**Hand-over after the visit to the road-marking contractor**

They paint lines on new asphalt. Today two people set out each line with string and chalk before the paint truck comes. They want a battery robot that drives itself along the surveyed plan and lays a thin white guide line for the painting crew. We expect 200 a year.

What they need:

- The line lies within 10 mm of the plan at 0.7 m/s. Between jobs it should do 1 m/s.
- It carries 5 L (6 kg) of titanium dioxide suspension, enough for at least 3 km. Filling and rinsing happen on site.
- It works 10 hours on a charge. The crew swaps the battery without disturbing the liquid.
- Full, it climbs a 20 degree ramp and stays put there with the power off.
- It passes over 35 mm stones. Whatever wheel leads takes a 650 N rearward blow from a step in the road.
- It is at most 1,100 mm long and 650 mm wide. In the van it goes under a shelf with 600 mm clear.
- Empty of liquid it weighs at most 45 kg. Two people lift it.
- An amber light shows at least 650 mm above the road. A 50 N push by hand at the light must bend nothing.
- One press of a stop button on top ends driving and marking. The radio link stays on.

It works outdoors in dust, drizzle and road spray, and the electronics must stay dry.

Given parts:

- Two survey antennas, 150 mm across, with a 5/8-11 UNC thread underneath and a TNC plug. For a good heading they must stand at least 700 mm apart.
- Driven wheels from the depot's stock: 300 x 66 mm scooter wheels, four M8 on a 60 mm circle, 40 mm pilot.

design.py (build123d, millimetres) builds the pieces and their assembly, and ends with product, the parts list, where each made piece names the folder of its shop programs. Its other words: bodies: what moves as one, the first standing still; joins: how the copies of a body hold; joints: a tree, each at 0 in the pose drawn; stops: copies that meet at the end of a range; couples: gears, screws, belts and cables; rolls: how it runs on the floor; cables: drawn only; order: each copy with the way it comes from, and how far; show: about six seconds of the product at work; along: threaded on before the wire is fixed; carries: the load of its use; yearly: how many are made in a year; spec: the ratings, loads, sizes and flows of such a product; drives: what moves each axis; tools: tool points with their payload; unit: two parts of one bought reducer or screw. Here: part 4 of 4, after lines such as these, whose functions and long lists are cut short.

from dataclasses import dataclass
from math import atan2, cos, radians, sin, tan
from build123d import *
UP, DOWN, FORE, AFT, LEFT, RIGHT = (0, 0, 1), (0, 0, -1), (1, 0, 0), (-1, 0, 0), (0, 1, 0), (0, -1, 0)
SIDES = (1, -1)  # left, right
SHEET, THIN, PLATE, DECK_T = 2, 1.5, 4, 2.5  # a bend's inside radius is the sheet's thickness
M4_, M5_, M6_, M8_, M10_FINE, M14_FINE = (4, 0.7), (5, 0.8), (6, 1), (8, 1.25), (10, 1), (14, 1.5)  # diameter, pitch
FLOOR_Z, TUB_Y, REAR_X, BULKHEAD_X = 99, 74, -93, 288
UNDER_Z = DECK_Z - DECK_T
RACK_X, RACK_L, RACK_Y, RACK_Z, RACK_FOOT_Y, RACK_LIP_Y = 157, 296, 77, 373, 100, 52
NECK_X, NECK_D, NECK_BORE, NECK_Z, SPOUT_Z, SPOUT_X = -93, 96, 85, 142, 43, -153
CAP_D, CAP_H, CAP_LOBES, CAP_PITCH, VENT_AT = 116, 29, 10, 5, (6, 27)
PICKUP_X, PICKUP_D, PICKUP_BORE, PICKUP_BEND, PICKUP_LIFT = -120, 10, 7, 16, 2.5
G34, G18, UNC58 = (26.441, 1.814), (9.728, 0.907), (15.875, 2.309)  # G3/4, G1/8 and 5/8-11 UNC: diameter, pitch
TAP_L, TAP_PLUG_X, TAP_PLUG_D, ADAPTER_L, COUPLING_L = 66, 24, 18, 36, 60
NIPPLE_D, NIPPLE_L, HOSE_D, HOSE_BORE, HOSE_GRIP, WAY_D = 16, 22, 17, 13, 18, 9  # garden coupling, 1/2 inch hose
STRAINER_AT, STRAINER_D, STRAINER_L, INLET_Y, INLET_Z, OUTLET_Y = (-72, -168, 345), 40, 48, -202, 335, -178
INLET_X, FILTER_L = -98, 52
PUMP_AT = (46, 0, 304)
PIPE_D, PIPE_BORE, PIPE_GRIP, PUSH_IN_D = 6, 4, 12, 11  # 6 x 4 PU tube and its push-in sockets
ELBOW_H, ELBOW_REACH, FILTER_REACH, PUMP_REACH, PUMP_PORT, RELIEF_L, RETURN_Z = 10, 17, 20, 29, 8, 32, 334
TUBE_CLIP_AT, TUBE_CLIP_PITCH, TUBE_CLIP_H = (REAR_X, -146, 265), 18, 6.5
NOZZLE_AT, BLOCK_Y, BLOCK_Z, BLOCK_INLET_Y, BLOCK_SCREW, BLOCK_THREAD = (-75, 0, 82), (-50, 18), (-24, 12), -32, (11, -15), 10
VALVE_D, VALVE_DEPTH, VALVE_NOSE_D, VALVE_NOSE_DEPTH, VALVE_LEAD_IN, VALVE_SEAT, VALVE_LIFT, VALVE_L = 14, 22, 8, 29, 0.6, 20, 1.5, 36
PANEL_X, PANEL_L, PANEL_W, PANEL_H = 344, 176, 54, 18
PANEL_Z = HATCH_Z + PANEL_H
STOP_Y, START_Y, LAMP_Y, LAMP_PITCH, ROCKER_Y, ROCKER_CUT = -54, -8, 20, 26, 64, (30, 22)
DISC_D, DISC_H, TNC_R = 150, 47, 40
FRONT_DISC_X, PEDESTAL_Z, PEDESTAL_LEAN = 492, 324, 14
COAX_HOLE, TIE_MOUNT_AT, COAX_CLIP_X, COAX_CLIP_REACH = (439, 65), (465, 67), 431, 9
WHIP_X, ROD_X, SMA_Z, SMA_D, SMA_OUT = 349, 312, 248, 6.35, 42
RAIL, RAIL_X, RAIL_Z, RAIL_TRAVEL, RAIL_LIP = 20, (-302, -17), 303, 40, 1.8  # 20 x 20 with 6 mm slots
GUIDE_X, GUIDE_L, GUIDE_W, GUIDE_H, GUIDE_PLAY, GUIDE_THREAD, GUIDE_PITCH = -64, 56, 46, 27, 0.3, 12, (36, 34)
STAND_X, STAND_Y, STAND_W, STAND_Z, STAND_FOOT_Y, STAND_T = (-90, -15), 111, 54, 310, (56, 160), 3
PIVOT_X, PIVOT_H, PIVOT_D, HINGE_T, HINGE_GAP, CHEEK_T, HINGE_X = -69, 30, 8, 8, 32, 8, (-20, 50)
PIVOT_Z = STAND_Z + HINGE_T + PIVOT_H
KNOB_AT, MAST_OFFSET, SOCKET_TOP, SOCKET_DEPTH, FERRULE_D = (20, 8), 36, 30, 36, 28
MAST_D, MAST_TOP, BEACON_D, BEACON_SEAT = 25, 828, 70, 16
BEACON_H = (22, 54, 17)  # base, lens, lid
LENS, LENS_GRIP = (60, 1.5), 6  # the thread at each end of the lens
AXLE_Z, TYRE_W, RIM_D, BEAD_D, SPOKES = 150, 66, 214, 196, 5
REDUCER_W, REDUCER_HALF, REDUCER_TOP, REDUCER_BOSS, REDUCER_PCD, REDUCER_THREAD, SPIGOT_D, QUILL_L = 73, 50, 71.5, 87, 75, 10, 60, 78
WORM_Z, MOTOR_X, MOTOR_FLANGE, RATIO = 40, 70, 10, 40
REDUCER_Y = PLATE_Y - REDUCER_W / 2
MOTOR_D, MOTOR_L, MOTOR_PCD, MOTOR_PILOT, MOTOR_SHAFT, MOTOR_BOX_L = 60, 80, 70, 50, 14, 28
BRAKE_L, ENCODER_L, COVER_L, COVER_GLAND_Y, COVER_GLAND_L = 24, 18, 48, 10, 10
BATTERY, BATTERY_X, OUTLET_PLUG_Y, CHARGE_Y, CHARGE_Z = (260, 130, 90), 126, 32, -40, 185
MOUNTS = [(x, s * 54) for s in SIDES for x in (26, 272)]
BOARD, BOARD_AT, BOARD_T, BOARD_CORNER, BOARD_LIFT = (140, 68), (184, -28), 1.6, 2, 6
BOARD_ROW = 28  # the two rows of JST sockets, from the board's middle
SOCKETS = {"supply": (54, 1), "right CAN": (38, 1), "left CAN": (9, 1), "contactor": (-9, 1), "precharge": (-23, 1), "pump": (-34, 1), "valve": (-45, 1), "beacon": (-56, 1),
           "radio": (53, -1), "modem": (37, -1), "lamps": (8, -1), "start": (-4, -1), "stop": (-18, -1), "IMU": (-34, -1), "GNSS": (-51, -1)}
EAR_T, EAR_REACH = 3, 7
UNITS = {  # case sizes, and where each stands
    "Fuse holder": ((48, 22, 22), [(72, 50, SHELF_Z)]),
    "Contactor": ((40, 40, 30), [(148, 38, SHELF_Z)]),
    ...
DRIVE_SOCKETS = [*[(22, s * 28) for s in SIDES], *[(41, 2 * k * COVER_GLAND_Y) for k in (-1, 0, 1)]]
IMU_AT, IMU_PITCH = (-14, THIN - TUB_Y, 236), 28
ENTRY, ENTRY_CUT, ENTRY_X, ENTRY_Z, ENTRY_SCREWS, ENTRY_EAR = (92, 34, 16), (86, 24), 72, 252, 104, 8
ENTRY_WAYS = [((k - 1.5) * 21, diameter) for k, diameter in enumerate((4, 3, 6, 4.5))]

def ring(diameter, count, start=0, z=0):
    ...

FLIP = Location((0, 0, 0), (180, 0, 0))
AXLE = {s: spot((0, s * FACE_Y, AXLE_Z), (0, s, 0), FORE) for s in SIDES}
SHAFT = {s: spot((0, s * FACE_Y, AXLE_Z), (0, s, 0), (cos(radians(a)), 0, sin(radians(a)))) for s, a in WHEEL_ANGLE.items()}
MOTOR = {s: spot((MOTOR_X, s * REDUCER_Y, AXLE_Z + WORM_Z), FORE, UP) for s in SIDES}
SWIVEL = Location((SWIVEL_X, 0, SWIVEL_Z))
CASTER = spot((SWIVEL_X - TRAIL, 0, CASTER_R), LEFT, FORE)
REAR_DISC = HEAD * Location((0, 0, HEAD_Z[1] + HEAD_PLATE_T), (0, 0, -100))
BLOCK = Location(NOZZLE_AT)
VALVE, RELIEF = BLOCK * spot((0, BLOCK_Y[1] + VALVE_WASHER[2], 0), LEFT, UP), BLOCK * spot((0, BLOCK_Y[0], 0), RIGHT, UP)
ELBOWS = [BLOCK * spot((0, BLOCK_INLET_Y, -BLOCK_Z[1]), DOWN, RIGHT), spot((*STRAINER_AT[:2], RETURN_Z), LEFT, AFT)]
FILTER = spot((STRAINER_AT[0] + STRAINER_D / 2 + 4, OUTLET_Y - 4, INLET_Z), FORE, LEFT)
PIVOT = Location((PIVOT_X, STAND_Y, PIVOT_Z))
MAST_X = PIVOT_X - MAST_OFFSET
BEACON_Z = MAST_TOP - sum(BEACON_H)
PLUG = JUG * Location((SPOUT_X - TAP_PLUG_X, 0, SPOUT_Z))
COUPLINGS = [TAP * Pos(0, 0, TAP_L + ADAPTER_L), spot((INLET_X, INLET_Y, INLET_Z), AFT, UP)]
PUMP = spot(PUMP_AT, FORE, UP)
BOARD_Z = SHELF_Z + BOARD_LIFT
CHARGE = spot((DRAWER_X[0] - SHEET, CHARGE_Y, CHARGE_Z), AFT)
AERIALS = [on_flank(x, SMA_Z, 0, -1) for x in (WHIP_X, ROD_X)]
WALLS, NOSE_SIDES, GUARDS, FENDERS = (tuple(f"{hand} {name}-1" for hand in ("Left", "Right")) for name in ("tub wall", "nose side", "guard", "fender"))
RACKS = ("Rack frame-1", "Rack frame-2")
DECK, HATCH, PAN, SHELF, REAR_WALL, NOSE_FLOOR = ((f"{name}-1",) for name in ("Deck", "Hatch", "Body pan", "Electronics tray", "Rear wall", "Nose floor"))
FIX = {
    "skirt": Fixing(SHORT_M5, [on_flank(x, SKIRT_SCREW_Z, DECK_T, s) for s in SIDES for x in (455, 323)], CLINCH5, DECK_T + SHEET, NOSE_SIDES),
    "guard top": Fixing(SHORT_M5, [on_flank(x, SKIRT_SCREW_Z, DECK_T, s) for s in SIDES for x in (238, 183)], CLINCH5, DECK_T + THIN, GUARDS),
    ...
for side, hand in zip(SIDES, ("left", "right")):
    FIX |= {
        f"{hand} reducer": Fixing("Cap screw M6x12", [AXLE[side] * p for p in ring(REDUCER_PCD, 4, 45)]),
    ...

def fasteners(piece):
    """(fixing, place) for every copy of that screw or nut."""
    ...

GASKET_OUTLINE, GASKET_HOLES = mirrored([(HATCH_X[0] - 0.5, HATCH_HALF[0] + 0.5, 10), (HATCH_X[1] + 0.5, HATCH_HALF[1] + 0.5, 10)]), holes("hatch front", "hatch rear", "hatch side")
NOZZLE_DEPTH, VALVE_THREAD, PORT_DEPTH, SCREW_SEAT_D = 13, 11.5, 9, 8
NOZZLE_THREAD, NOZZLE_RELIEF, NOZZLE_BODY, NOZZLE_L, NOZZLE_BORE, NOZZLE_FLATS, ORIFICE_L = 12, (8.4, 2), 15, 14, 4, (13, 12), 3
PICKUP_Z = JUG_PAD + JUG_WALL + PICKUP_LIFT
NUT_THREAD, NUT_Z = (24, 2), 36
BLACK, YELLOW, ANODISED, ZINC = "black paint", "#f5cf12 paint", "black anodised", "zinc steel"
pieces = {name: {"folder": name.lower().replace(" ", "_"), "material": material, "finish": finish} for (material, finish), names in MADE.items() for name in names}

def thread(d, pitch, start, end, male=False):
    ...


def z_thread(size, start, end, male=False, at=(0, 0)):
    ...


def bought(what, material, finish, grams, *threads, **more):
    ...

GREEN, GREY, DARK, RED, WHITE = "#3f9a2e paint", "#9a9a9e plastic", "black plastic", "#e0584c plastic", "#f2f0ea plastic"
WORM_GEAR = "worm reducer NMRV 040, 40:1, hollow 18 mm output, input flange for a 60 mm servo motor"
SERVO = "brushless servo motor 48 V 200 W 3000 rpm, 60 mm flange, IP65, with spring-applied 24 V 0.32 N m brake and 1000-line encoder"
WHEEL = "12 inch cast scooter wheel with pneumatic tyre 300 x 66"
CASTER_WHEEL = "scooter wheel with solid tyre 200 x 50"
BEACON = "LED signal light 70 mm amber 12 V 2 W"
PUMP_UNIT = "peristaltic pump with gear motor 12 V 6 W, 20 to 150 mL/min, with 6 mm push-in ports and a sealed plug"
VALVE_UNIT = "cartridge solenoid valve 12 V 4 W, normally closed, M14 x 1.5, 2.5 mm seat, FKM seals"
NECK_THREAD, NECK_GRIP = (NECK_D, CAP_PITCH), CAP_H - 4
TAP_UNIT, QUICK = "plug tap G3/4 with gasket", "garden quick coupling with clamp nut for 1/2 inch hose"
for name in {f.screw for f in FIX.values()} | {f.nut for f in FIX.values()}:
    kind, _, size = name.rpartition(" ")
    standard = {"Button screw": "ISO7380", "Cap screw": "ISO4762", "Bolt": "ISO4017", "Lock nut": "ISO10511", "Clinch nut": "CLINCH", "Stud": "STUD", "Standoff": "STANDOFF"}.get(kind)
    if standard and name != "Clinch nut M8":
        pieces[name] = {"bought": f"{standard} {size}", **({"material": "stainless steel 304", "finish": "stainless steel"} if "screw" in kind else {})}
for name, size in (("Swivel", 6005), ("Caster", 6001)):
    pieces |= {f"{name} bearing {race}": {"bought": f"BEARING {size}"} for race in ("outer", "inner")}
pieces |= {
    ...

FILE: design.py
    "Socket nut": bought("panel nut M16 x 1", "brass", "chrome", 3, z_thread((16, 1), 0, 3)),
    "Deck grommet": bought("slit grommet for a 14 mm hole and a 3 mm cable", "rubber EPDM", "black rubber", 1),
    "Reducer case": bought(WORM_GEAR, "aluminium", GREEN, 1450,
                           *[thread(*M6_, (p.position.X, s * REDUCER_W / 2, p.position.Y), (p.position.X, s * (REDUCER_W / 2 - REDUCER_THREAD), p.position.Y)) for s in SIDES for p in ring(REDUCER_PCD, 4, 45)],
                           *[thread(*M4_, (MOTOR_X, p.position.X, WORM_Z + p.position.Y), (MOTOR_X - MOTOR_FLANGE, p.position.X, WORM_Z + p.position.Y)) for p in ring(MOTOR_PCD, 4, 45)]),
    "Worm wheel": bought(WORM_GEAR, "bronze", "bronze", 600), "Worm": bought(WORM_GEAR, "hardened steel", "steel", 250),
    "Motor stator": bought(SERVO, "aluminium", GREEN, 800), "Motor rotor": bought(SERVO, "steel", "steel", 350),
    "Motor brake": bought(SERVO, "steel", "steel", 200), "Encoder": bought(SERVO, "PA6", DARK, 30), "Motor cover": bought(SERVO, "aluminium", GREEN, 80),
    "Reducer key": bought("parallel key DIN 6885 A 6 x 6 x 40", "steel C45", "steel", 11), "Hub key": bought("parallel key DIN 6885 A 6 x 6 x 20", "steel C45", "steel", 5),
    "Hub washer": bought("washer 8.4 x 30 x 3", "steel", ZINC, 15), "Shaft washer": bought("washer 6.4 x 25 x 3", "steel", ZINC, 11),
    "Wheel rim": bought(WHEEL, "aluminium A356", "aluminium", 700, inside=BLACK), "Wheel cap": bought(WHEEL, "steel", BLACK, 80), "Tyre": bought(WHEEL, "rubber NR", "#38383a rubber", 1100),
    "Caster rim": bought(CASTER_WHEEL, "PA6-GF30", DARK, 170), "Caster tyre": bought(CASTER_WHEEL, "rubber NR", "#38383a rubber", 620),
    "Valve body": bought(VALVE_UNIT, "stainless steel 304", DARK, 70, z_thread(M14_FINE, 0, -9, True)), "Valve plunger": bought(VALVE_UNIT, "stainless steel 430", "stainless steel", 10),
    "Valve seal": bought(VALVE_UNIT, "rubber FKM", "black rubber", 0.1), "Valve O-ring": bought(VALVE_UNIT, "rubber FKM", "black rubber", 0.1),
    "Relief valve": bought("spring check valve that opens at 0.5 bar, G1/8 with O-ring to 6 mm push-in", "acetal (POM)", DARK, 8, z_thread(G18, 0, -7, True)),
    "Tube elbow": bought("push-in swivel elbow G1/8 with O-ring, for 6 mm tube", "acetal (POM)", DARK, 5, z_thread(G18, 0, -7, True)),
    "Antenna bolt": bought("hexagon bolt 5/8-11 UNC x 5/8", "stainless steel 304", "stainless steel", 58, z_thread(UNC58, 0, -16, True)),
    "GNSS antenna": bought("GNSS survey antenna 150 mm, TNC, 5/8-11 UNC", "ASA", "white plastic", 360, z_thread(UNC58, 0, 15)),
    "Whip antenna": bought("4G whip antenna on an SMA bulkhead", "TPE", DARK, 28, z_thread((SMA_D, 0.706), 0, -9, True)),
    "Rod antenna": bought("2.4 GHz rod antenna on an SMA bulkhead", "TPE", DARK, 12, z_thread((SMA_D, 0.706), 0, -9, True)),
    "SMA nut": bought("SMA nut 1/4-36", "brass", "brass", 0.5, z_thread((SMA_D, 0.706), 0, 2)),
    "Pivot screw": bought("shoulder screw ISO 7379 8 x 40, M6", "stainless steel 304", "stainless steel", 22, z_thread(M6_, -40.05, -49.5, True)),
    "Star knob": bought("star knob 40 with stud M6 x 12", "PA6", DARK, 18, z_thread(M6_, 12, 0, True)),
    "Mast tube": bought("carbon fibre tube 25 x 22", "carbon fibre", "#1a1a1a plastic", 70),
    "Beacon base": bought(BEACON, "PC", "#26262a plastic", 75, z_thread(LENS, BEACON_H[0], BEACON_H[0] + LENS_GRIP, True)), "Beacon lid": bought(BEACON, "PC", "#26282e plastic", 20, z_thread(LENS, 0, -LENS_GRIP, True)),
    "Beacon lens": bought(BEACON, "PC", "#e8701c plastic", 45, z_thread(LENS, 0, LENS_GRIP), z_thread(LENS, BEACON_H[1], BEACON_H[1] - LENS_GRIP)),
    "Jug": bought("5 litre water jug with handle, 96 mm neck and G3/4 outlet", "copolyester", "#7fa8dc clear plastic", 330,
                  thread(*G34, (SPOUT_X, 0, SPOUT_Z), (SPOUT_X + 13, 0, SPOUT_Z)), z_thread(NECK_THREAD, NECK_Z, NECK_Z - NECK_GRIP, True, (NECK_X, 0))),
    "Jug cap": bought("screw cap 96 mm with liner", "PP", "#0f8cf0 plastic", 60, z_thread((12, 1.5), 4, 0, at=VENT_AT), z_thread(NECK_THREAD, -NECK_GRIP, 0)),
    "Pickup tube": bought("moulded silicone elbow 10 x 7", "silicone", "clear", 3),
    "Vent plug": bought("vent plug M12 x 1.5", "PP", DARK, 4, z_thread((12, 1.5), 0, -6, True)),
    "Tap body": bought(TAP_UNIT, "PP", GREY, 38, z_thread(G34, 0, -12, True), z_thread(G34, TAP_L, TAP_L + 11, True)), "Tap lever": bought(TAP_UNIT, "PP", "#12c8d2 plastic", 18),
    "Tap adapter": bought("garden tap connector G3/4 with gasket and O-ring", "acetal (POM)", RED, 20, z_thread(G34, 0, 11)),
    "Coupling body": bought(QUICK, "acetal (POM)", GREY, 22, z_thread(NUT_THREAD, NUT_Z, COUPLING_L - HOSE_GRIP, True)), "Coupling sleeve": bought(QUICK, "acetal (POM)", RED, 8),
    "Coupling nut": bought(QUICK, "acetal (POM)", "#85878a plastic", 10, z_thread(NUT_THREAD, NUT_Z, COUPLING_L - HOSE_GRIP)),
    "Hose": bought("braided PVC hose 13 x 17", "PVC", "#d0857e plastic", 55, tube=HOSE_D, flexible=True),
    "Inlet strainer": bought("suction strainer 50 mesh with garden plug, two G1/8 ports and M4 brass inserts", "PP", WHITE, 40, *[thread(*M4_, (s * 9, 0, 0), (s * 9, -7.5, 0)) for s in SIDES],
                             thread(*G18, (0, 0, RETURN_Z - STRAINER_AT[2]), (0, -PORT_DEPTH, RETURN_Z - STRAINER_AT[2])),
                             thread(*G18, (STRAINER_D / 2 + 4, OUTLET_Y - STRAINER_AT[1] - 4, INLET_Z - STRAINER_AT[2]), (STRAINER_D / 2 - 4, OUTLET_Y - STRAINER_AT[1] - 4, INLET_Z - STRAINER_AT[2]))),
    "Line filter": bought("line filter 100 mesh, G1/8 with O-ring to 6 mm push-in", "PP", WHITE, 12, z_thread(G18, 0, -7, True)),
    "Pump head": bought(PUMP_UNIT, "PPSU", "brass", 20), "Pump motor": bought(PUMP_UNIT, "steel", DARK, 95), "Pump rotor": bought(PUMP_UNIT, "acetal (POM)", WHITE, 8),
}
pieces["Drawer catch"]["flexible"] = True
pieces["Nozzle"]["threads"] = [z_thread(M10_FINE, NOZZLE_RELIEF[1], NOZZLE_THREAD, True)]
pieces["Nozzle head"]["threads"] = [z_thread(M10_FINE, BLOCK_Z[0], BLOCK_Z[0] + NOZZLE_DEPTH)]


def copies(piece, key):
    return [f"{piece}-{k}" for k, (owner, _) in enumerate(fasteners(piece), 1) if owner == key]


def screws(*keys):
    return [name for key in keys for name in copies(FIX[key].screw, key)]


def nuts(*keys):
    return [name for key in keys for name in copies(FIX[key].nut, key)]


def each(number, *names):
    return [f"{name}-{number}" for name in names]


def way_of(place):
    return tuple(round(v, 4) for v in Plane(place).z_dir)


HANDS = ((1, 1, "left"), (2, -1, "right"))
# copy, the sheet that it is pressed into, the side that it comes from
CLINCHED = [(name, f.hosts[k * len(f.hosts) // len(f.spots)], way_of(p if f.screw.startswith("Stud") else p * FLIP))
            for key, f in FIX.items() if f.hosts for k, (name, p) in enumerate(zip(screws(key) if f.screw.startswith("Stud") else nuts(key), f.spots))]

bodies = {"frame": ["Body pan-1"]}
for k, side, hand in HANDS:
    bodies[f"{hand} wheel"] = [*each(k, "Wheel shaft", "Worm wheel", "Shaft washer", "Reducer key", "Hub key", "Wheel hub", "Hub washer", "Wheel rim", "Wheel cap", "Tyre"),
                               *screws(f"{hand} shaft", f"{hand} hub", f"{hand} wheel")]
    bodies[f"{hand} rotor"] = each(k, "Motor rotor", "Worm")
bodies |= {
    "caster fork": [*each(1, "Fork crown", "Kingpin sleeve", "Swivel spacer", "Caster axle tube"), *[n for k in (1, 2) for n in each(k, "Fork leg", "Kingpin washer", "Swivel bearing inner", "Caster bearing inner", "Caster spacer")],
                    *screws("kingpin", "caster axle"), *nuts("kingpin", "caster axle")],
    "caster wheel": ["Caster rim-1", "Caster tyre-1", "Caster bearing outer-1", "Caster bearing outer-2"],
    "outrigger": [*each(1, "Outrigger rail", "Antenna head", "Antenna plate"), *each(2, "GNSS antenna", "Antenna bolt"), *screws("head", "head plate", "rail stops"), *nuts("head", "rail stops")],
    "plunger": ["Valve plunger-1", "Valve seal-1"],
    "mast": each(1, "Mast socket", "Mast ferrule", "Mast tube", "Beacon base", "Beacon lens", "Beacon lid"),
    "knob": ["Star knob-1"], "tap lever": ["Tap lever-1"], "cap": ["Jug cap-1", "Vent plug-1"], "pump rotor": ["Pump rotor-1"],
}

# The lower body and the fork are MIG-welded in fixtures, with full seams laid in short steps; the ledges are spot-welded.
# Clinch parts go in first, and their threads are plugged for coating. The faces that reducers, swivel housing, kingpin and caster axle clamp are masked.
WELDS = [*[(wall, other) for wall in WALLS for other in ("Body pan-1", "Rear wall-1")], ("Cross member-1", "Body pan-1"), ("Nose floor-1", "Body pan-1"), ("Caster doubler-1", "Nose floor-1"),
         *[(nose, other) for nose in NOSE_SIDES for other in ("Nose floor-1", "Body pan-1")], *[(f"Tray ledge-{k + 1}", (*WALLS, *PAN)[k // 2]) for k in range(6)],
         *[pair for k in (1, 2) for pair in ((f"Drive plate-{k}", "Cross member-1"), (f"Drive plate-{k}", "Body pan-1"), (f"Gusset-{k}", f"Drive plate-{k}"), (f"Gusset-{k}", "Body pan-1"),
                                             (f"Handle doubler-{k}", "Rear wall-1"), (f"Handle doubler-{k}", WALLS[k - 1]), (f"Nose rib-{k}", "Body pan-1"), (f"Nose rib-{k}", "Nose floor-1"),
                                             (f"Nose rib-{k}", "Caster doubler-1"), (f"Drawer runner-{k}", WALLS[k - 1]), (f"Fork leg-{k}", "Fork crown-1"))]]
joins = [*[[a, b, "weld"] for a, b in WELDS],
         *[[name, host, "press"] for name, host, _ in CLINCHED],
         *[[f"{a}-{k}", b, "press"] for k in (1, 2) for a, b in (("Swivel bearing outer", "Swivel housing-1"), ("Swivel bearing inner", "Kingpin sleeve-1"), ("Caster bearing outer", "Caster rim-1"))],
         *[[f"Coupling body-{k}", "Hose-1", "press"] for k in (1, 2)],
         *[[f"Battery pad-{k}", "Battery strap-1", "glue"] for k in (1, 2)], ["Pickup tube-1", "Tap body-1", "press"],
         ["Nose gasket-1", "Deck-1", "glue"], ["Nose tape-1", "Nose floor-1", "glue"], ["Door gasket-1", "Battery door-1", "glue"], ["Tie mount-1", "Deck-1", "glue"],  # all self-adhesive
         ["Coupling body-1", "Tap adapter-1", "snap"], ["Coupling body-2", "Inlet strainer-1", "snap"], ["Main switch-1", "Button panel-1", "snap"], ["Deck grommet-1", "Deck-1", "snap"],
         ["Mast ferrule-1", "Mast socket-1", "glue"], ["Mast tube-1", "Mast ferrule-1", "glue"], ["Beacon base-1", "Mast tube-1", "glue"], ["Jug-1", "Tank tray-1", "rests"]]


def hinge(name, on, moves, place, axis, **more):
    return {"name": name, "type": "hinge", "on": on, "moves": moves, "at": list(place.position), "axis": list(axis), **more}


joints = [
    *[hinge(f"{hand} wheel", "frame", f"{hand} wheel", AXLE[side], LEFT) for _, side, hand in HANDS],
    *[hinge(f"{hand} rotor", "frame", f"{hand} rotor", MOTOR[side], FORE) for _, side, hand in HANDS],
    hinge("caster swivel", "frame", "caster fork", SWIVEL, UP),
    hinge("caster wheel", "caster fork", "caster wheel", CASTER, LEFT),
    {"name": "outrigger", "type": "slide", "on": "frame", "moves": "outrigger", "at": [GUIDE_X, 0, RAIL_Z], "axis": FORE, "range": [0, RAIL_TRAVEL], "holds_by": ["Nut bar-1", "Outrigger rail-1"]},
    {"name": "valve", "type": "slide", "on": "frame", "moves": "plunger", "at": list(VALVE.position), "axis": RIGHT, "range": [0, VALVE_LIFT]},
    {"name": "knob", "type": "screw", "on": "frame", "moves": "knob", "at": [PIVOT_X + KNOB_AT[0], STAND_Y + HINGE_GAP / 2, PIVOT_Z + KNOB_AT[1]], "axis": LEFT, "pitch": 1, "range": [0, 360 * (CHEEK_T + 1)], "comes_out": True},
    hinge("mast", "frame", "mast", PIVOT, LEFT, range=[0, 90], after={"knob": 360}, holds_by=["Star knob-1", "Mast socket-1"]),
    hinge("tap", "frame", "tap lever", PLUG, UP, range=[0, 90], holds_by=["Tap lever-1", "Tap body-1"]),
    {"name": "cap", "type": "screw", "on": "frame", "moves": "cap", "at": [RACK_X + NECK_X, 0, RACK_Z + SHEET + NECK_Z], "axis": UP, "pitch": CAP_PITCH, "range": [0, 360 * (NECK_GRIP / CAP_PITCH + 1)], "comes_out": True},
    hinge("pump", "frame", "pump rotor", PUMP, FORE),
]

stops = [{"joint": joint, "at": at, "between": list(pair)} for joint, at, pair in (
    ("outrigger", 0, (screws("rail stops")[0], "Rail guide-1")), ("outrigger", RAIL_TRAVEL, (screws("rail stops")[1], "Rail guide-1")), ("valve", 0, ("Valve plunger-1", "Valve body-1")), ("valve", VALVE_LIFT, ("Valve seal-1", "Valve body-1")),
    ("cap", 0, ("Jug cap-1", "Jug-1")), ("knob", 0, ("Star knob-1", "Mast socket-1")), ("mast", 0, ("Mast socket-1", "Hinge base-1")), ("mast", 90, ("Mast socket-1", "Hinge base-1")), ("tap", 0, ("Tap lever-1", "Tap body-1")), ("tap", 90, ("Tap lever-1", "Tap body-1")))]


# ---------------------------------------------------------------- order of assembly


def put(names, way=None, travel=30, **more):
    return {"put": [names] if isinstance(names, str) else list(names), **({"from": list(way), "travel": travel} if way else {}), **more}


def by_way(names, ways, travel):
    return [put([n for n, w in zip(names, ways) if w == way], way, travel) for way in dict.fromkeys(ways)]


def drive_in(*keys):
    return [step for key in keys for step in by_way(screws(key), [way_of(p) for p in FIX[key].spots], int(FIX[key].screw.rpartition("x")[2] if "x" in FIX[key].screw else 6) + 2)]


def nut_on(key):
    return by_way(nuts(key), [way_of(p * FLIP) for p in FIX[key].spots], 18)


def group(name, *steps):
    return {"group": name, "steps": list(steps)}


def clinched(host):
    mine = [(name, way) for name, sheet, way in CLINCHED if sheet == host]
    return group(f"{host} with inserts", put(host), *by_way(*zip(*mine), 8))


def ready(host):
    return f"@{host} with inserts"


def drive_steps(k, side, hand):
    out, into = (0, side, 0), (0, -side, 0)
    return [
        group(f"{hand} shaft", put(f"Wheel shaft-{k}"), put(each(k, "Reducer key", "Hub key"), tuple(Plane(SHAFT[side]).x_dir), 6)),
        group(f"{hand} gearmotor", put(each(k, "Reducer case", "Worm wheel", "Worm")), put(each(k, "Motor stator", "Motor rotor", "Motor brake", "Encoder", "Motor cover"), FORE), *drive_in(f"{hand} motor"),
              put(f"@{hand} shaft", out, 85), put(f"Shaft washer-{k}", into, 5), *drive_in(f"{hand} shaft")),
        put(f"@{hand} gearmotor", path=[[0, -side * 2.8, 0], [-320, 0, 0]]), *drive_in(f"{hand} reducer"),
        put(f"Wheel hub-{k}", out, 35), put(f"Hub washer-{k}", out, 5), *drive_in(f"{hand} hub"),
    ]


def pair(piece, *numbers):
    return [f"{piece}-{k}" for k in numbers or (1, 2)]


def wheel_way(side):
    """Off its pilot, then down and out under the fender's skirt, with the robot raised."""
    return [[0, side * 9, 0], [0, 0, -12], [0, side * 7, 0], [0, 0, -8], [0, side * 80, 0]]


order = [
    *[clinched(host) for host in dict.fromkeys(sheet for _, sheet, _ in CLINCHED)],
    put(ready("Body pan-1")), put("Cross member-1", DOWN, 20), put(pair("Tray ledge", 5, 6), AFT, 30), put(ready(WALLS[0]), UP, 190), put(ready(WALLS[1]), UP, 190), put(ready("Rear wall-1"), UP, 80),
    put(pair("Drawer runner"), AFT, 210),
    *[step for k, side, _ in HANDS for step in (put(f"Handle doubler-{k}", path=[[5, 0, 0], [0, 0, -8], [0, side * 90, 0]]), put(f"Drive plate-{k}", (0, side, 0), 10), put(f"Gusset-{k}", UP, 70))],
    *[put(ready(f"Tray ledge-{k}"), path=[[0, -y / 4, 0], [0, 0, 95]]) for k, (_, y) in enumerate(MOUNTS, 1)],
    put(ready("Nose floor-1"), FORE, 10), put(ready("Caster doubler-1"), DOWN, 10), put(pair("Nose rib"), DOWN, 10), put(ready(NOSE_SIDES[0]), LEFT, 50), put(ready(NOSE_SIDES[1]), RIGHT, 50),
    put("Rear handle-1", AFT, 10), *[put(name, path=[[22, 0, 0], [0, side * 60, 0]]) for name, side in zip(screws("rear handle"), SIDES)],
    *[put(f"Motor drive-{k}", path=[[0, 0, 8], [0, side * 100, 0]]) for k, side, _ in HANDS], *drive_in("drives"),
    put("Inertial unit-1", path=[[0, 20, 0], [70, 0, 0], [0, 0, 70]]), *drive_in("IMU"),
    *drive_steps(*HANDS[0]), *drive_steps(*HANDS[1]),
    group("swivel", put("Swivel housing-1"), put(each(1, "Swivel bearing outer", "Swivel bearing inner"), DOWN, 15), put("Swivel spacer-1", UP, 32), put(each(2, "Swivel bearing outer", "Swivel bearing inner"), UP, 15), put("Kingpin sleeve-1", DOWN, 45)),
    group("fork", put("Fork crown-1"), put("Fork leg-1", LEFT, 5), put("Fork leg-2", RIGHT, 5)),
    group("caster wheel", put(["Caster rim-1", "Caster tyre-1"]), put(each(1, "Caster bearing outer", "Caster bearing inner"), RIGHT, 12), put("Caster axle tube-1", LEFT, 45),
          put(each(2, "Caster bearing outer", "Caster bearing inner"), LEFT, 12), put("Caster spacer-1", RIGHT, 5), put("Caster spacer-2", LEFT, 5)),
    put("@swivel", DOWN, 35), *drive_in("swivel"), put("@fork", DOWN, 10), put("Kingpin washer-2", DOWN, 130), *drive_in("kingpin"), put("Kingpin washer-1", UP, 25), *nut_on("kingpin"),
    put("@caster wheel", DOWN, 120), *drive_in("caster axle"), *nut_on("caster axle"),
    *by_way(pair("Cable entry"), [LEFT, RIGHT], 100), *drive_in("entries"), put("Tube clip-1", AFT, 10), *drive_in("tube clip"),
    group("nozzle head", put("Nozzle head-1"), put("Nozzle washer-1", DOWN, 5), put("Nozzle-1", DOWN, 14), put("Valve washer-1", LEFT, 5), put(each(1, "Valve body", "Valve plunger", "Valve seal", "Valve O-ring"), LEFT, 32),
          put("Relief valve-1", RIGHT, 10), put("Tube elbow-1", DOWN, 22)), put("@nozzle head", DOWN, 40), *drive_in("nozzle head"),
    put(["Whip antenna-1", "Rod antenna-1"], way_of(AERIALS[0]), 12), put(pair("SMA nut"), way_of(AERIALS[0] * FLIP), 9),
    *[put(ready(GUARDS[k - 1]), (0, side, 0), 40) for k, side, _ in HANDS], *drive_in("guard foot"), put("Nose tape-1", FORE, 15),
    group("deck", put(ready("Deck-1")), put("Nose gasket-1", DOWN, 45), put("Nose plate-1", FORE, 5), put("Front handle-1", FORE, 5), *drive_in("front handle"), put(["Deck grommet-1", "Tie mount-1"], UP, 8),
          put("Coax clip-1", DOWN, 45), *drive_in("coax clip"), *nut_on("coax clip")),
    put("@deck", UP, 60), *drive_in("deck", "nose", "skirt", "guard top"), put(ready(FENDERS[0]), LEFT, 30), put(ready(FENDERS[1]), RIGHT, 30), *drive_in("fender front"),
    *[step for k, side, hand in HANDS for step in (put(each(k, "Wheel rim", "Tyre", "Wheel cap"), path=wheel_way(side)), *drive_in(f"{hand} wheel"))],
    *[put(name, path=[[0, 0, 8], [0, -side * 30, 0], [0, 0, 60]]) for name, side in (("Modem-1", -1), ("Remote receiver-1", 1))], *drive_in("nose units"),
    group("electronics", put(ready("Electronics tray-1")), put(each(1, "Fuse holder", "Contactor", "Terminal block", "Converter", "RTK receiver", "Precharge relay", "Controller board"), UP, 10), *drive_in("tray units", "board")),
    *drive_in("mounts"), put("@electronics", UP, 80), *nut_on("tray"),
    group("pedestal", put("Antenna pedestal-1"), put("Antenna bolt-1", DOWN, 50)), put("@pedestal", UP, 10), *drive_in("pedestal"),
    group("outrigger", put("Outrigger rail-1"), put(nuts("head"), AFT, 35), put(nuts("rail stops")[1], AFT, 180), put(["Nut bar-1", nuts("rail stops")[0]], FORE, 80), *drive_in("rail stops"), put("Antenna head-1", UP, 30), *drive_in("head"),
          put("Antenna plate-1", UP, 10), *drive_in("head plate"), put("GNSS antenna-2", UP, 25), put("Antenna bolt-2", DOWN, 60),
          put("Rear bracket-1", UP, 40), *drive_in("rail"), put("Rail guide-1", DOWN, 35), *drive_in("rail guide")),
    put("@outrigger", UP, 10), *drive_in("bracket"),
    group("mast stand", put(ready("Mast pedestal-1")), put("Hinge base-1", UP, 5), *drive_in("hinge front", "hinge rear")),
    group("inlet", put("Inlet bracket-1"), put("Inlet strainer-1", RIGHT, 5), *drive_in("strainer"), put("Line filter-1", FORE, 10), put("Tube elbow-2", LEFT, 12)),
    put("@mast stand", UP, 10), put("@inlet", UP, 10), *drive_in("stand", "left fender", "right fender"),
    group("mast", put("Mast socket-1"), put("Mast ferrule-1", UP, 40), put("Mast tube-1", UP, 40), put(each(1, "Beacon base", "Beacon lens", "Beacon lid"), UP, 20)),
    put("@mast", UP, 60), put("Pivot screw-1", LEFT, 52), put("Star knob-1", LEFT, 10),
    group("panel", put(ready("Button panel-1")), put(["Stop button-1", "Start button-1", "Main switch-1", *pair("Status lamp")], UP, 50), put([*pair("Button nut"), *pair("Lamp nut")], DOWN, 45)),
    group("hatch", put(ready("Hatch-1")), put("Panel gasket-1", UP, 10), put("@panel", UP, 35), *drive_in("panel"), put(each(1, "Pump head", "Pump motor", "Pump rotor"), UP, 5), *drive_in("pump")),
    put("Hatch gasket-1", UP, 10), put(pair("Hatch spacer", *range(1, len(GASKET_HOLES) + 1)), UP, 10), put("@hatch", UP, 30), *drive_in("hatch front", "hatch rear", "hatch side"), put("GNSS antenna-1", UP, 25),
    put(ready(RACKS[0]), UP, 10), put(ready(RACKS[1]), UP, 10), *drive_in("rack"), put("Tank tray-1", UP, 10), *drive_in("tank tray"),
    group("jug", put("Jug-1"), put(["Tap body-1", "Tap lever-1"], AFT, 15), put("Tap adapter-1", AFT, 14), put("Pickup tube-1", path=[[25, 0, 0], [0, 0, 150]]), put("Jug cap-1", UP, 30), put("Vent plug-1", UP, 8)), put("@jug", UP, 50),
    group("hose", put("Hose-1"), *[put(each(k, "Coupling body", "Coupling sleeve", "Coupling nut"), FORE, 20) for k in (1, 2)]), put("@hose", AFT, 25),
    group("strap", put(ready("Battery strap-1")), put(pair("Battery pad"), DOWN, 95), put("Drawer catch-1", UP, 15), *nut_on("catch")),
    group("door", put("Battery door-1"), put("Door gasket-1", FORE, 10), put(pair("Hatch spacer", *range(len(GASKET_HOLES) + 1, len(GASKET_HOLES) + 5)), FORE, 10),
          put("Charge socket-1", AFT, 16), put("Socket nut-1", FORE, 16), put("Socket cap-1", AFT, 10)),
    group("battery", put(ready("Battery drawer-1")), put("@door", AFT, 20), put("Drawer pull-1", AFT, 10), *drive_in("pull"), put("Charge fuse-1", UP, 15), *nut_on("charge fuse"),
          put("Battery-1", UP, 30), put("@strap", UP, 95), *nut_on("strap")), put("@battery", AFT, 390), *drive_in("door top", "door foot"),
]




def lead(d, finish, *way):
    """A cable round the given corners, bent to 3.5 diameters. A name among them is the body that carries the corners after it."""
    body, corners = "frame", []
    for item in way:
        if isinstance(item, str):
            body = item
        else:
            corners.append((body, Vector(item)))
    through = []
    for k, ((from_body, a), (to_body, b)) in enumerate(zip(corners, corners[1:])):
        heading = (b - a).normalized()
        cuts = [3.5 * d * tan(radians(heading.get_angle(other)) / 2) if other is not None else 0 for other in (a - corners[k - 1][1] if k else None, corners[k + 2][1] - b if k + 2 < len(corners) else None)]
        fit = min(1, (b - a).length / max(sum(cuts), 1e-6))
        ends = [(from_body, a + heading * cuts[0] * fit), (to_body, b - heading * cuts[1] * fit)]
        if (ends[0][1] - ends[1][1]).length < 2:
            ends = ends[:1] if not k else ends[1:]
        through += [[owner, [round(v, 1) for v in at], [round(v, 3) for v in heading]] for owner, at in ends]
    return {"d": d, "finish": finish, "through": through}


def terminal(name, x, y, copy=0):
    (_, _, height), stands = UNITS[name]
    return stands[copy][0] + x, stands[copy][1] + y, stands[copy][2] + height + 4


def socket(name):
    return BOARD_AT[0] + SOCKETS[name][0], BOARD_AT[1] + SOCKETS[name][1] * BOARD_ROW, BOARD_Z + BOARD_T + 7


def rise(at, z):
    """From a terminal straight up or down to z."""
    return at, (at[0], at[1], z)


def land(at, z):
    return rise(at, z)[::-1]


def hop(d, finish, a, b, z):
    return lead(d, finish, *rise(a, z), *land(b, z))


def plugged(place, mouth, way, straight):
    """A tube from the floor of its push-in socket to so far beyond the mouth."""
    return [tuple((place * Pos(Vector(mouth) + Vector(way) * reach)).position) for reach in (-PIPE_GRIP, straight)]


def entry(side, way, inside, outside):
    """Out through one of the four ways of a cable entry, between two distances from the middle."""
    return [(ENTRY_X + ENTRY_WAYS[way][0], side * y, ENTRY_Z) for y in (inside, outside)]


def slack(y, back_y, z):
    """A loop in the nose bay."""
    return (BULKHEAD_X + 8, y, z), (LOOP_X, y, z), (LOOP_X, back_y, z)


# Rails
#   48 V, 30 A: battery > fuse > main switch > contactor > distribution block, in 4 mm2; from there a 15 A fuse and 2 x 1.5 mm2 to each drive, which draws 8 A at its peak.
#     The precharge relay bridges the contactor through 47 ohm (1.2 A at most); the contactor closes when both drives report a bus over 28 V that has stopped rising, and after 3 s without that the relay drops.
#     The charge socket goes through a 5 A fuse and a blocking diode to the pack's own inlet, so its pins are dead. The pack's leads reach with the drawer at its catch, and unplug there.
#   12 V, 5 A: the converter, fed in 4 mm2 ahead of the contactor > controller, with its 3 A fuse (1.7 A, 2.4 in the modem's bursts) > modem, beacon and stop button.
#     One contact of the stop button breaks the 12 V of contactor, precharge relay, pump and valve; the other breaks both drives' safe torque off input, which rides in the CAN leads.
#     Either alone stops the motors and closes the brakes. The receivers stay on; the start button counts only if the contactor's auxiliary contact shows that it has opened.
#   5 V, 1 A and 3.3 V: on the controller, for RTK receiver, remote receiver, inertial unit and lamps, 0.5 A in all.
# Each drive feeds its motor (three phases and Halls), its 24 V brake and its encoder, and takes its orders over CAN. Pump, valve, beacon, contactor and precharge relay hang on the controller's five switched outputs.
# Plain red and black cables are single cores; all others hold every lead of what they reach.
PLUS, MINUS, SHEATH, COAX, PIPE = "red rubber", "black rubber", "#202022 rubber", "#d9b09a plastic", "clear"
PACK_X, PACK_Z, RISER_X, UNDER_LIP_Z, UNDER_EAR_Z, LOOP_X = BATTERY_X - BATTERY[0] / 2 - 10, FLOOR_Z + SHEET + 50, -82, 246, 232, 418
SWITCH_TABS = [(PANEL_X + s * 6, ROCKER_Y, PANEL_Z - 28) for s in SIDES]
FRONT_TNC = (Location((FRONT_DISC_X, 0, PEDESTAL_Z), (0, 0, 165)) * Pos(TNC_R, 0, -6)).position
REAR_TNC = (REAR_DISC * Pos(TNC_R, 0, -6)).position
WHIP_END, ROD_END = (tuple((p * Pos(0, 0, -9)).position) for p in AERIALS)
CLIP_X, FEED_Y, RETURN_Y = REAR_X - TUBE_CLIP_H, TUBE_CLIP_AT[1] + TUBE_CLIP_PITCH / 2, TUBE_CLIP_AT[1] - TUBE_CLIP_PITCH / 2
ELBOW_MOUTH, FILTER_MOUTH = (ELBOW_REACH, 0, ELBOW_H), (FILTER_REACH, 0, FILTER_L - 7)


def from_pack(y, z):
    """With the loop that pays out when the drawer is drawn."""
    return (PACK_X, y, PACK_Z), (PACK_X - 30, y, PACK_Z), (PACK_X - 30, y, FLOOR_Z + 8), (RISER_X, y, FLOOR_Z + 8), (RISER_X, y, z)


cables = [
    lead(4, PLUS, *from_pack(OUTLET_PLUG_Y + 5, UNDER_LIP_Z), (-4, 40, UNDER_LIP_Z), (22, 46, 266), *land(terminal("Fuse holder", -15, 0), 266)),
    lead(4, MINUS, *from_pack(OUTLET_PLUG_Y - 5, UNDER_LIP_Z), (-4, 22, UNDER_LIP_Z), (22, 14, 260), *land(terminal("Terminal block", -13, -6), 260)),
    # The loops let the hatch lift by 250, to be unplugged; the pump's lead and tubes come off outside.
    lead(4, PLUS, *rise(terminal("Fuse holder", 15, 0), 274), (250, 50, 274), *slack(34, ROCKER_Y, 257), *land(SWITCH_TABS[1], 257)),
    lead(4, PLUS, *rise(terminal("Contactor", -10, 4), 272), (250, 40, 272), *slack(29, ROCKER_Y, 262), *land(SWITCH_TABS[0], 262)),
    lead(3, SHEATH, *rise(socket("stop"), 250), (200, -42, 250), *slack(-30, STOP_Y, 248), *land((PANEL_X, STOP_Y, PANEL_Z - 44), 248)),
    lead(3, SHEATH, *rise(socket("start"), 254), (210, -36, 254), *slack(-32, START_Y, 254), *land((PANEL_X, START_Y, PANEL_Z - 30), 254)),
    *[lead(2, SHEATH, *rise(socket("lamps"), 264), (220, -28, 264), *slack(0, LAMP_Y, 266 + 2 * s), *land((PANEL_X + s * LAMP_PITCH / 2, LAMP_Y, PANEL_Z - 20), 266 + 2 * s)) for s in SIDES],
    lead(4, PLUS, *rise(terminal("Contactor", 10, 4), 277), (120, 30, 277), *land(terminal("Terminal block", -13, 6), 274)),
    hop(4, PLUS, terminal("Contactor", -10, 4), terminal("Converter", -14, 13), 269),
    lead(4, MINUS, *rise(terminal("Terminal block", -13, -6), 270), (150, 14, 270), *land(terminal("Converter", -14, 7), 264)),
    hop(2, PLUS, terminal("Contactor", -10, 4), terminal("Precharge relay", 2, 0), 265),
    hop(2, PLUS, terminal("Precharge relay", -13, 0), terminal("Terminal block", -13, 6), 252),
    lead(4, SHEATH, tuple((CHARGE * Pos(0, 0, -14)).position), *land(terminal("Charge fuse", -10, 0), CHARGE_Z)),
    lead(4, SHEATH, *rise(terminal("Charge fuse", 10, 0), PACK_Z), (PACK_X, CHARGE_Y, PACK_Z)),
    hop(3, SHEATH, terminal("Converter", 14, -14), socket("supply"), 260),
    hop(3, SHEATH, socket("contactor"), terminal("Contactor", 0, -12), 266),
    hop(3, SHEATH, socket("precharge"), terminal("Precharge relay", 14, 0), 262),
    lead(3, SHEATH, *rise(socket("modem"), 268), (300, -56, 268), *land(terminal("Modem", -16, 8), 268)),
    lead(3, SHEATH, *rise(socket("radio"), 272), (296, 30, 272), (316, 80, 270), *land(terminal("Remote receiver", -11, 0), 268)),
    hop(3, SHEATH, socket("GNSS"), terminal("RTK receiver", 20, -12), 260),
    lead(3, SHEATH, (IMU_AT[0], IMU_AT[1] + 18, IMU_AT[2]), (IMU_AT[0], -40, IMU_AT[2]), (20, -40, 247), *land(socket("IMU"), 247)),
    # All that leaves at the tail passes outboard of the rear handle.
    lead(4, SHEATH, *rise(socket("pump"), 268), (46, -14, 268), *entry(-1, 0, 54, 108), (-20, -122, 248), (-70, -146, UNDER_EAR_Z), (-108, -146, UNDER_EAR_Z), (-108, -146, 290), (-60, -112, 290), (0, -70, 290),
         (PUMP_AT[0] + 66, -70, 290), (PUMP_AT[0] + 66, 0, PUMP_AT[2]), (PUMP_AT[0] + 46, 0, PUMP_AT[2])),
    lead(3, SHEATH, *rise(socket("valve"), 257), (66, 4, 257), *entry(1, 1, 40, 116), (-20, 116, 244), (NOZZLE_AT[0], 108, UNDER_EAR_Z), (NOZZLE_AT[0], 108, NOZZLE_AT[2]), tuple((VALVE * Pos(0, 0, VALVE_L)).position)),
    # The loop under the rear wall's ear pays out when the mast folds.
    lead(4, SHEATH, *rise(socket("beacon"), ENTRY_Z), *entry(1, 0, 6, 108), (-20, 108, 250), (-68, 140, UNDER_EAR_Z + 4), (-68, 140, 170), (-106, 140, 170), (-106, 140, 278),
         "mast", (MAST_X, STAND_Y, 302), (MAST_X, STAND_Y, BEACON_Z + BEACON_SEAT)),
    lead(3, COAX, *rise(tuple(FRONT_TNC), 303), (*COAX_HOLE, 300), (*COAX_HOLE, 262), *[(COAX_CLIP_X - COAX_CLIP_REACH, y, UNDER_Z - EAR_T) for y in (22, -18)], (300, -18, 261), (200, -18, 262),
         *land(terminal("RTK receiver", 20, 12), 264)),
    lead(3, COAX, *rise(terminal("RTK receiver", -20, 6), 256), *entry(-1, 1, 52, 116), (-20, -116, 242), (-96, -128, 226), (-200, -136, 248), "outrigger", (-270, -68, 282), (-305, -58, 292), *land(tuple(REAR_TNC), 312)),
    lead(2, COAX, WHIP_END, (WHIP_END[0] + 1, -118, SMA_Z), (WHIP_END[0] + 1, -118, 268), *land(terminal("Modem", 16, 8), 268)),
    lead(2, COAX, ROD_END, (ROD_END[0] + 1, -112, SMA_Z), (310, 60, 243), (322, 72, 262), *land(terminal("Remote receiver", 11, 0), 262)),
    # 6 x 4 PU tubes in push-in sockets: line filter > pump > nozzle head, and relief valve > strainer.
    lead(PIPE_D, PIPE, *plugged(FILTER, FILTER_MOUTH, FORE, 20), (-3, -100, 297), (-3, -56, 296), *plugged(PUMP, (-PUMP_PORT, PUMP_REACH, -PUMP_PORT), LEFT, 27)[::-1]),
    lead(PIPE_D, PIPE, *plugged(PUMP, (PUMP_PORT, PUMP_REACH, -PUMP_PORT), LEFT, 24), (-10, -60, 308), (CLIP_X, FEED_Y, 300), (CLIP_X, FEED_Y, UNDER_EAR_Z), (NOZZLE_AT[0], -112, 130),
         *plugged(ELBOWS[0], ELBOW_MOUTH, FORE, 63)[::-1]),
    lead(PIPE_D, PIPE, *plugged(RELIEF, (0, 0, RELIEF_L), UP, 44), (NOZZLE_AT[0], -126, 130), (CLIP_X, RETURN_Y, UNDER_EAR_Z), (CLIP_X, RETURN_Y, 288), *plugged(ELBOWS[1], ELBOW_MOUTH, FORE, 32)[::-1]),
]
for k, side, hand in HANDS:
    supply, phases, can, counts, hold = (terminal("Motor drive", a, side * b, k - 1) for a, b in DRIVE_SOCKETS)
    y, z = side * REDUCER_Y, AXLE_Z + WORM_Z
    cables += [
        lead(6, SHEATH, *rise(terminal("Terminal block", 13 * (side > 0), 0), ENTRY_Z + 13), *entry(side, 2, 64, side * supply[1]), *land(supply, ENTRY_Z)),
        lead(4.5, SHEATH, *rise(socket(f"{hand} CAN"), ENTRY_Z + 4), *entry(side, 3, 10, 108), *land(can, ENTRY_Z)),
        lead(6, SHEATH, (MOTOR_X + MOTOR_BOX_L, y, z + 38), (MOTOR_X + MOTOR_L, y, z + 38), *land(phases, z + 38)),
        *[lead(4, SHEATH, (MOTOR_X + MOTOR_L + COVER_L + COVER_GLAND_L, at[1], z), *land(at, z)) for at in (counts, hold)],
    ]

product = {
    "name": "Road pre-marking robot", "yearly": 200, "pieces": pieces, "bodies": bodies, "joins": joins, "joints": joints, "stops": stops, "order": order, "cables": cables,
    "couples": [{"follows": f"{hand} rotor", "drive": f"{hand} wheel", "ratio": RATIO, "between": each(k, "Worm", "Worm wheel"), "unit": True} for k, _, hand in HANDS],
    # 0.64 N m x 40 x 0.6 gives 15 N m at the wheel. Full, on a 20 degree slope and gaining 0.5 m/s each second, it needs 13.6. 75 rpm is 1.18 m/s.
    # Facing up that slope, 32 N m on the axle lifts the caster (33 full): the controller holds the sum of both wheels to 30, and the peak serves one wheel at a time, in a turn or at a stone.
    # It backs at 0.25 m/s at most: if the brakes close then, 1.4 J stand against the 2.5 J that it takes to tip it there.
    "drives": [*[{"joint": f"{hand} wheel", "by": each(k, "Motor stator", "Motor rotor"), "rated": 15, "peak": 25, "speed": 450, "brake": True} for k, _, hand in HANDS],
               {"joint": "pump", "by": ["Pump motor-1", "Pump rotor-1"], "rated": 0.08, "peak": 0.15, "speed": 1800},
               {"joint": "valve", "by": ["Valve body-1", "Valve plunger-1"], "rated": 6, "peak": 10, "speed": 100}],
    "tools": [{"on": "Tank tray-1", "at": [RACK_X, 0, RACK_Z + 50], "payload_kg": 6}],
    "rolls": {"along": FORE, "wheels": [["left wheel", "Tyre-1"], ["right wheel", "Tyre-2"], ["caster wheel", "Caster tyre-1"]]},
    "carries": [{"on": ["Tank tray-1"], "newtons": 70}],
    "show": [{"light": True, "seconds": 0.3},
             {"move": {"roll": 700, "pump": 1440}, "seconds": 1.8, "steady": True},
             {"move": {"valve": VALVE_LIFT, "tap": 90}, "seconds": 0.4},
             {"move": {"roll": 600, "caster swivel": 180}, "seconds": 0.7},
             {"move": {"roll": 250}, "seconds": 0.9},
             {"move": {"outrigger": RAIL_TRAVEL, "knob": 360}, "seconds": 0.7},
             {"move": {"mast": 90}, "seconds": 1.3}],
    "spec": {"grams": 34000, "size": [980, 558, 828], "volts": 48, "watts": 72, "run_hours": 10,
             "mates": [["Wheel hub-1", "PCD 60"]],
             "loads": [{"on": "Caster rim-1", "newtons": 650, "way": AFT, "at": list(CASTER.position)}],  # a step in the road at marking speed
             "flows": [{"of": "water", "bar": 0.1, "in": [RACK_X + PICKUP_X, 0, RACK_Z + SHEET + PICKUP_Z + 4], "out": list((COUPLINGS[0] * Pos(0, 0, COUPLING_L - 8)).position), "open": {"tap": 0}, "shut": {"tap": 90}, "bore": 6},
                       {"of": "water", "bar": 0.1, "in": list((COUPLINGS[1] * Pos(0, 0, COUPLING_L - 8)).position), "out": plugged(FILTER, FILTER_MOUTH, FORE, -2)[1], "bore": 3},
                       {"of": "water", "bar": 1, "in": plugged(ELBOWS[0], ELBOW_MOUTH, FORE, -2)[1], "out": list((BLOCK * Pos(0, 0, BLOCK_Z[0] - 8)).position), "open": {"valve": 0}, "shut": {"valve": VALVE_LIFT}, "bore": 1}]},
}
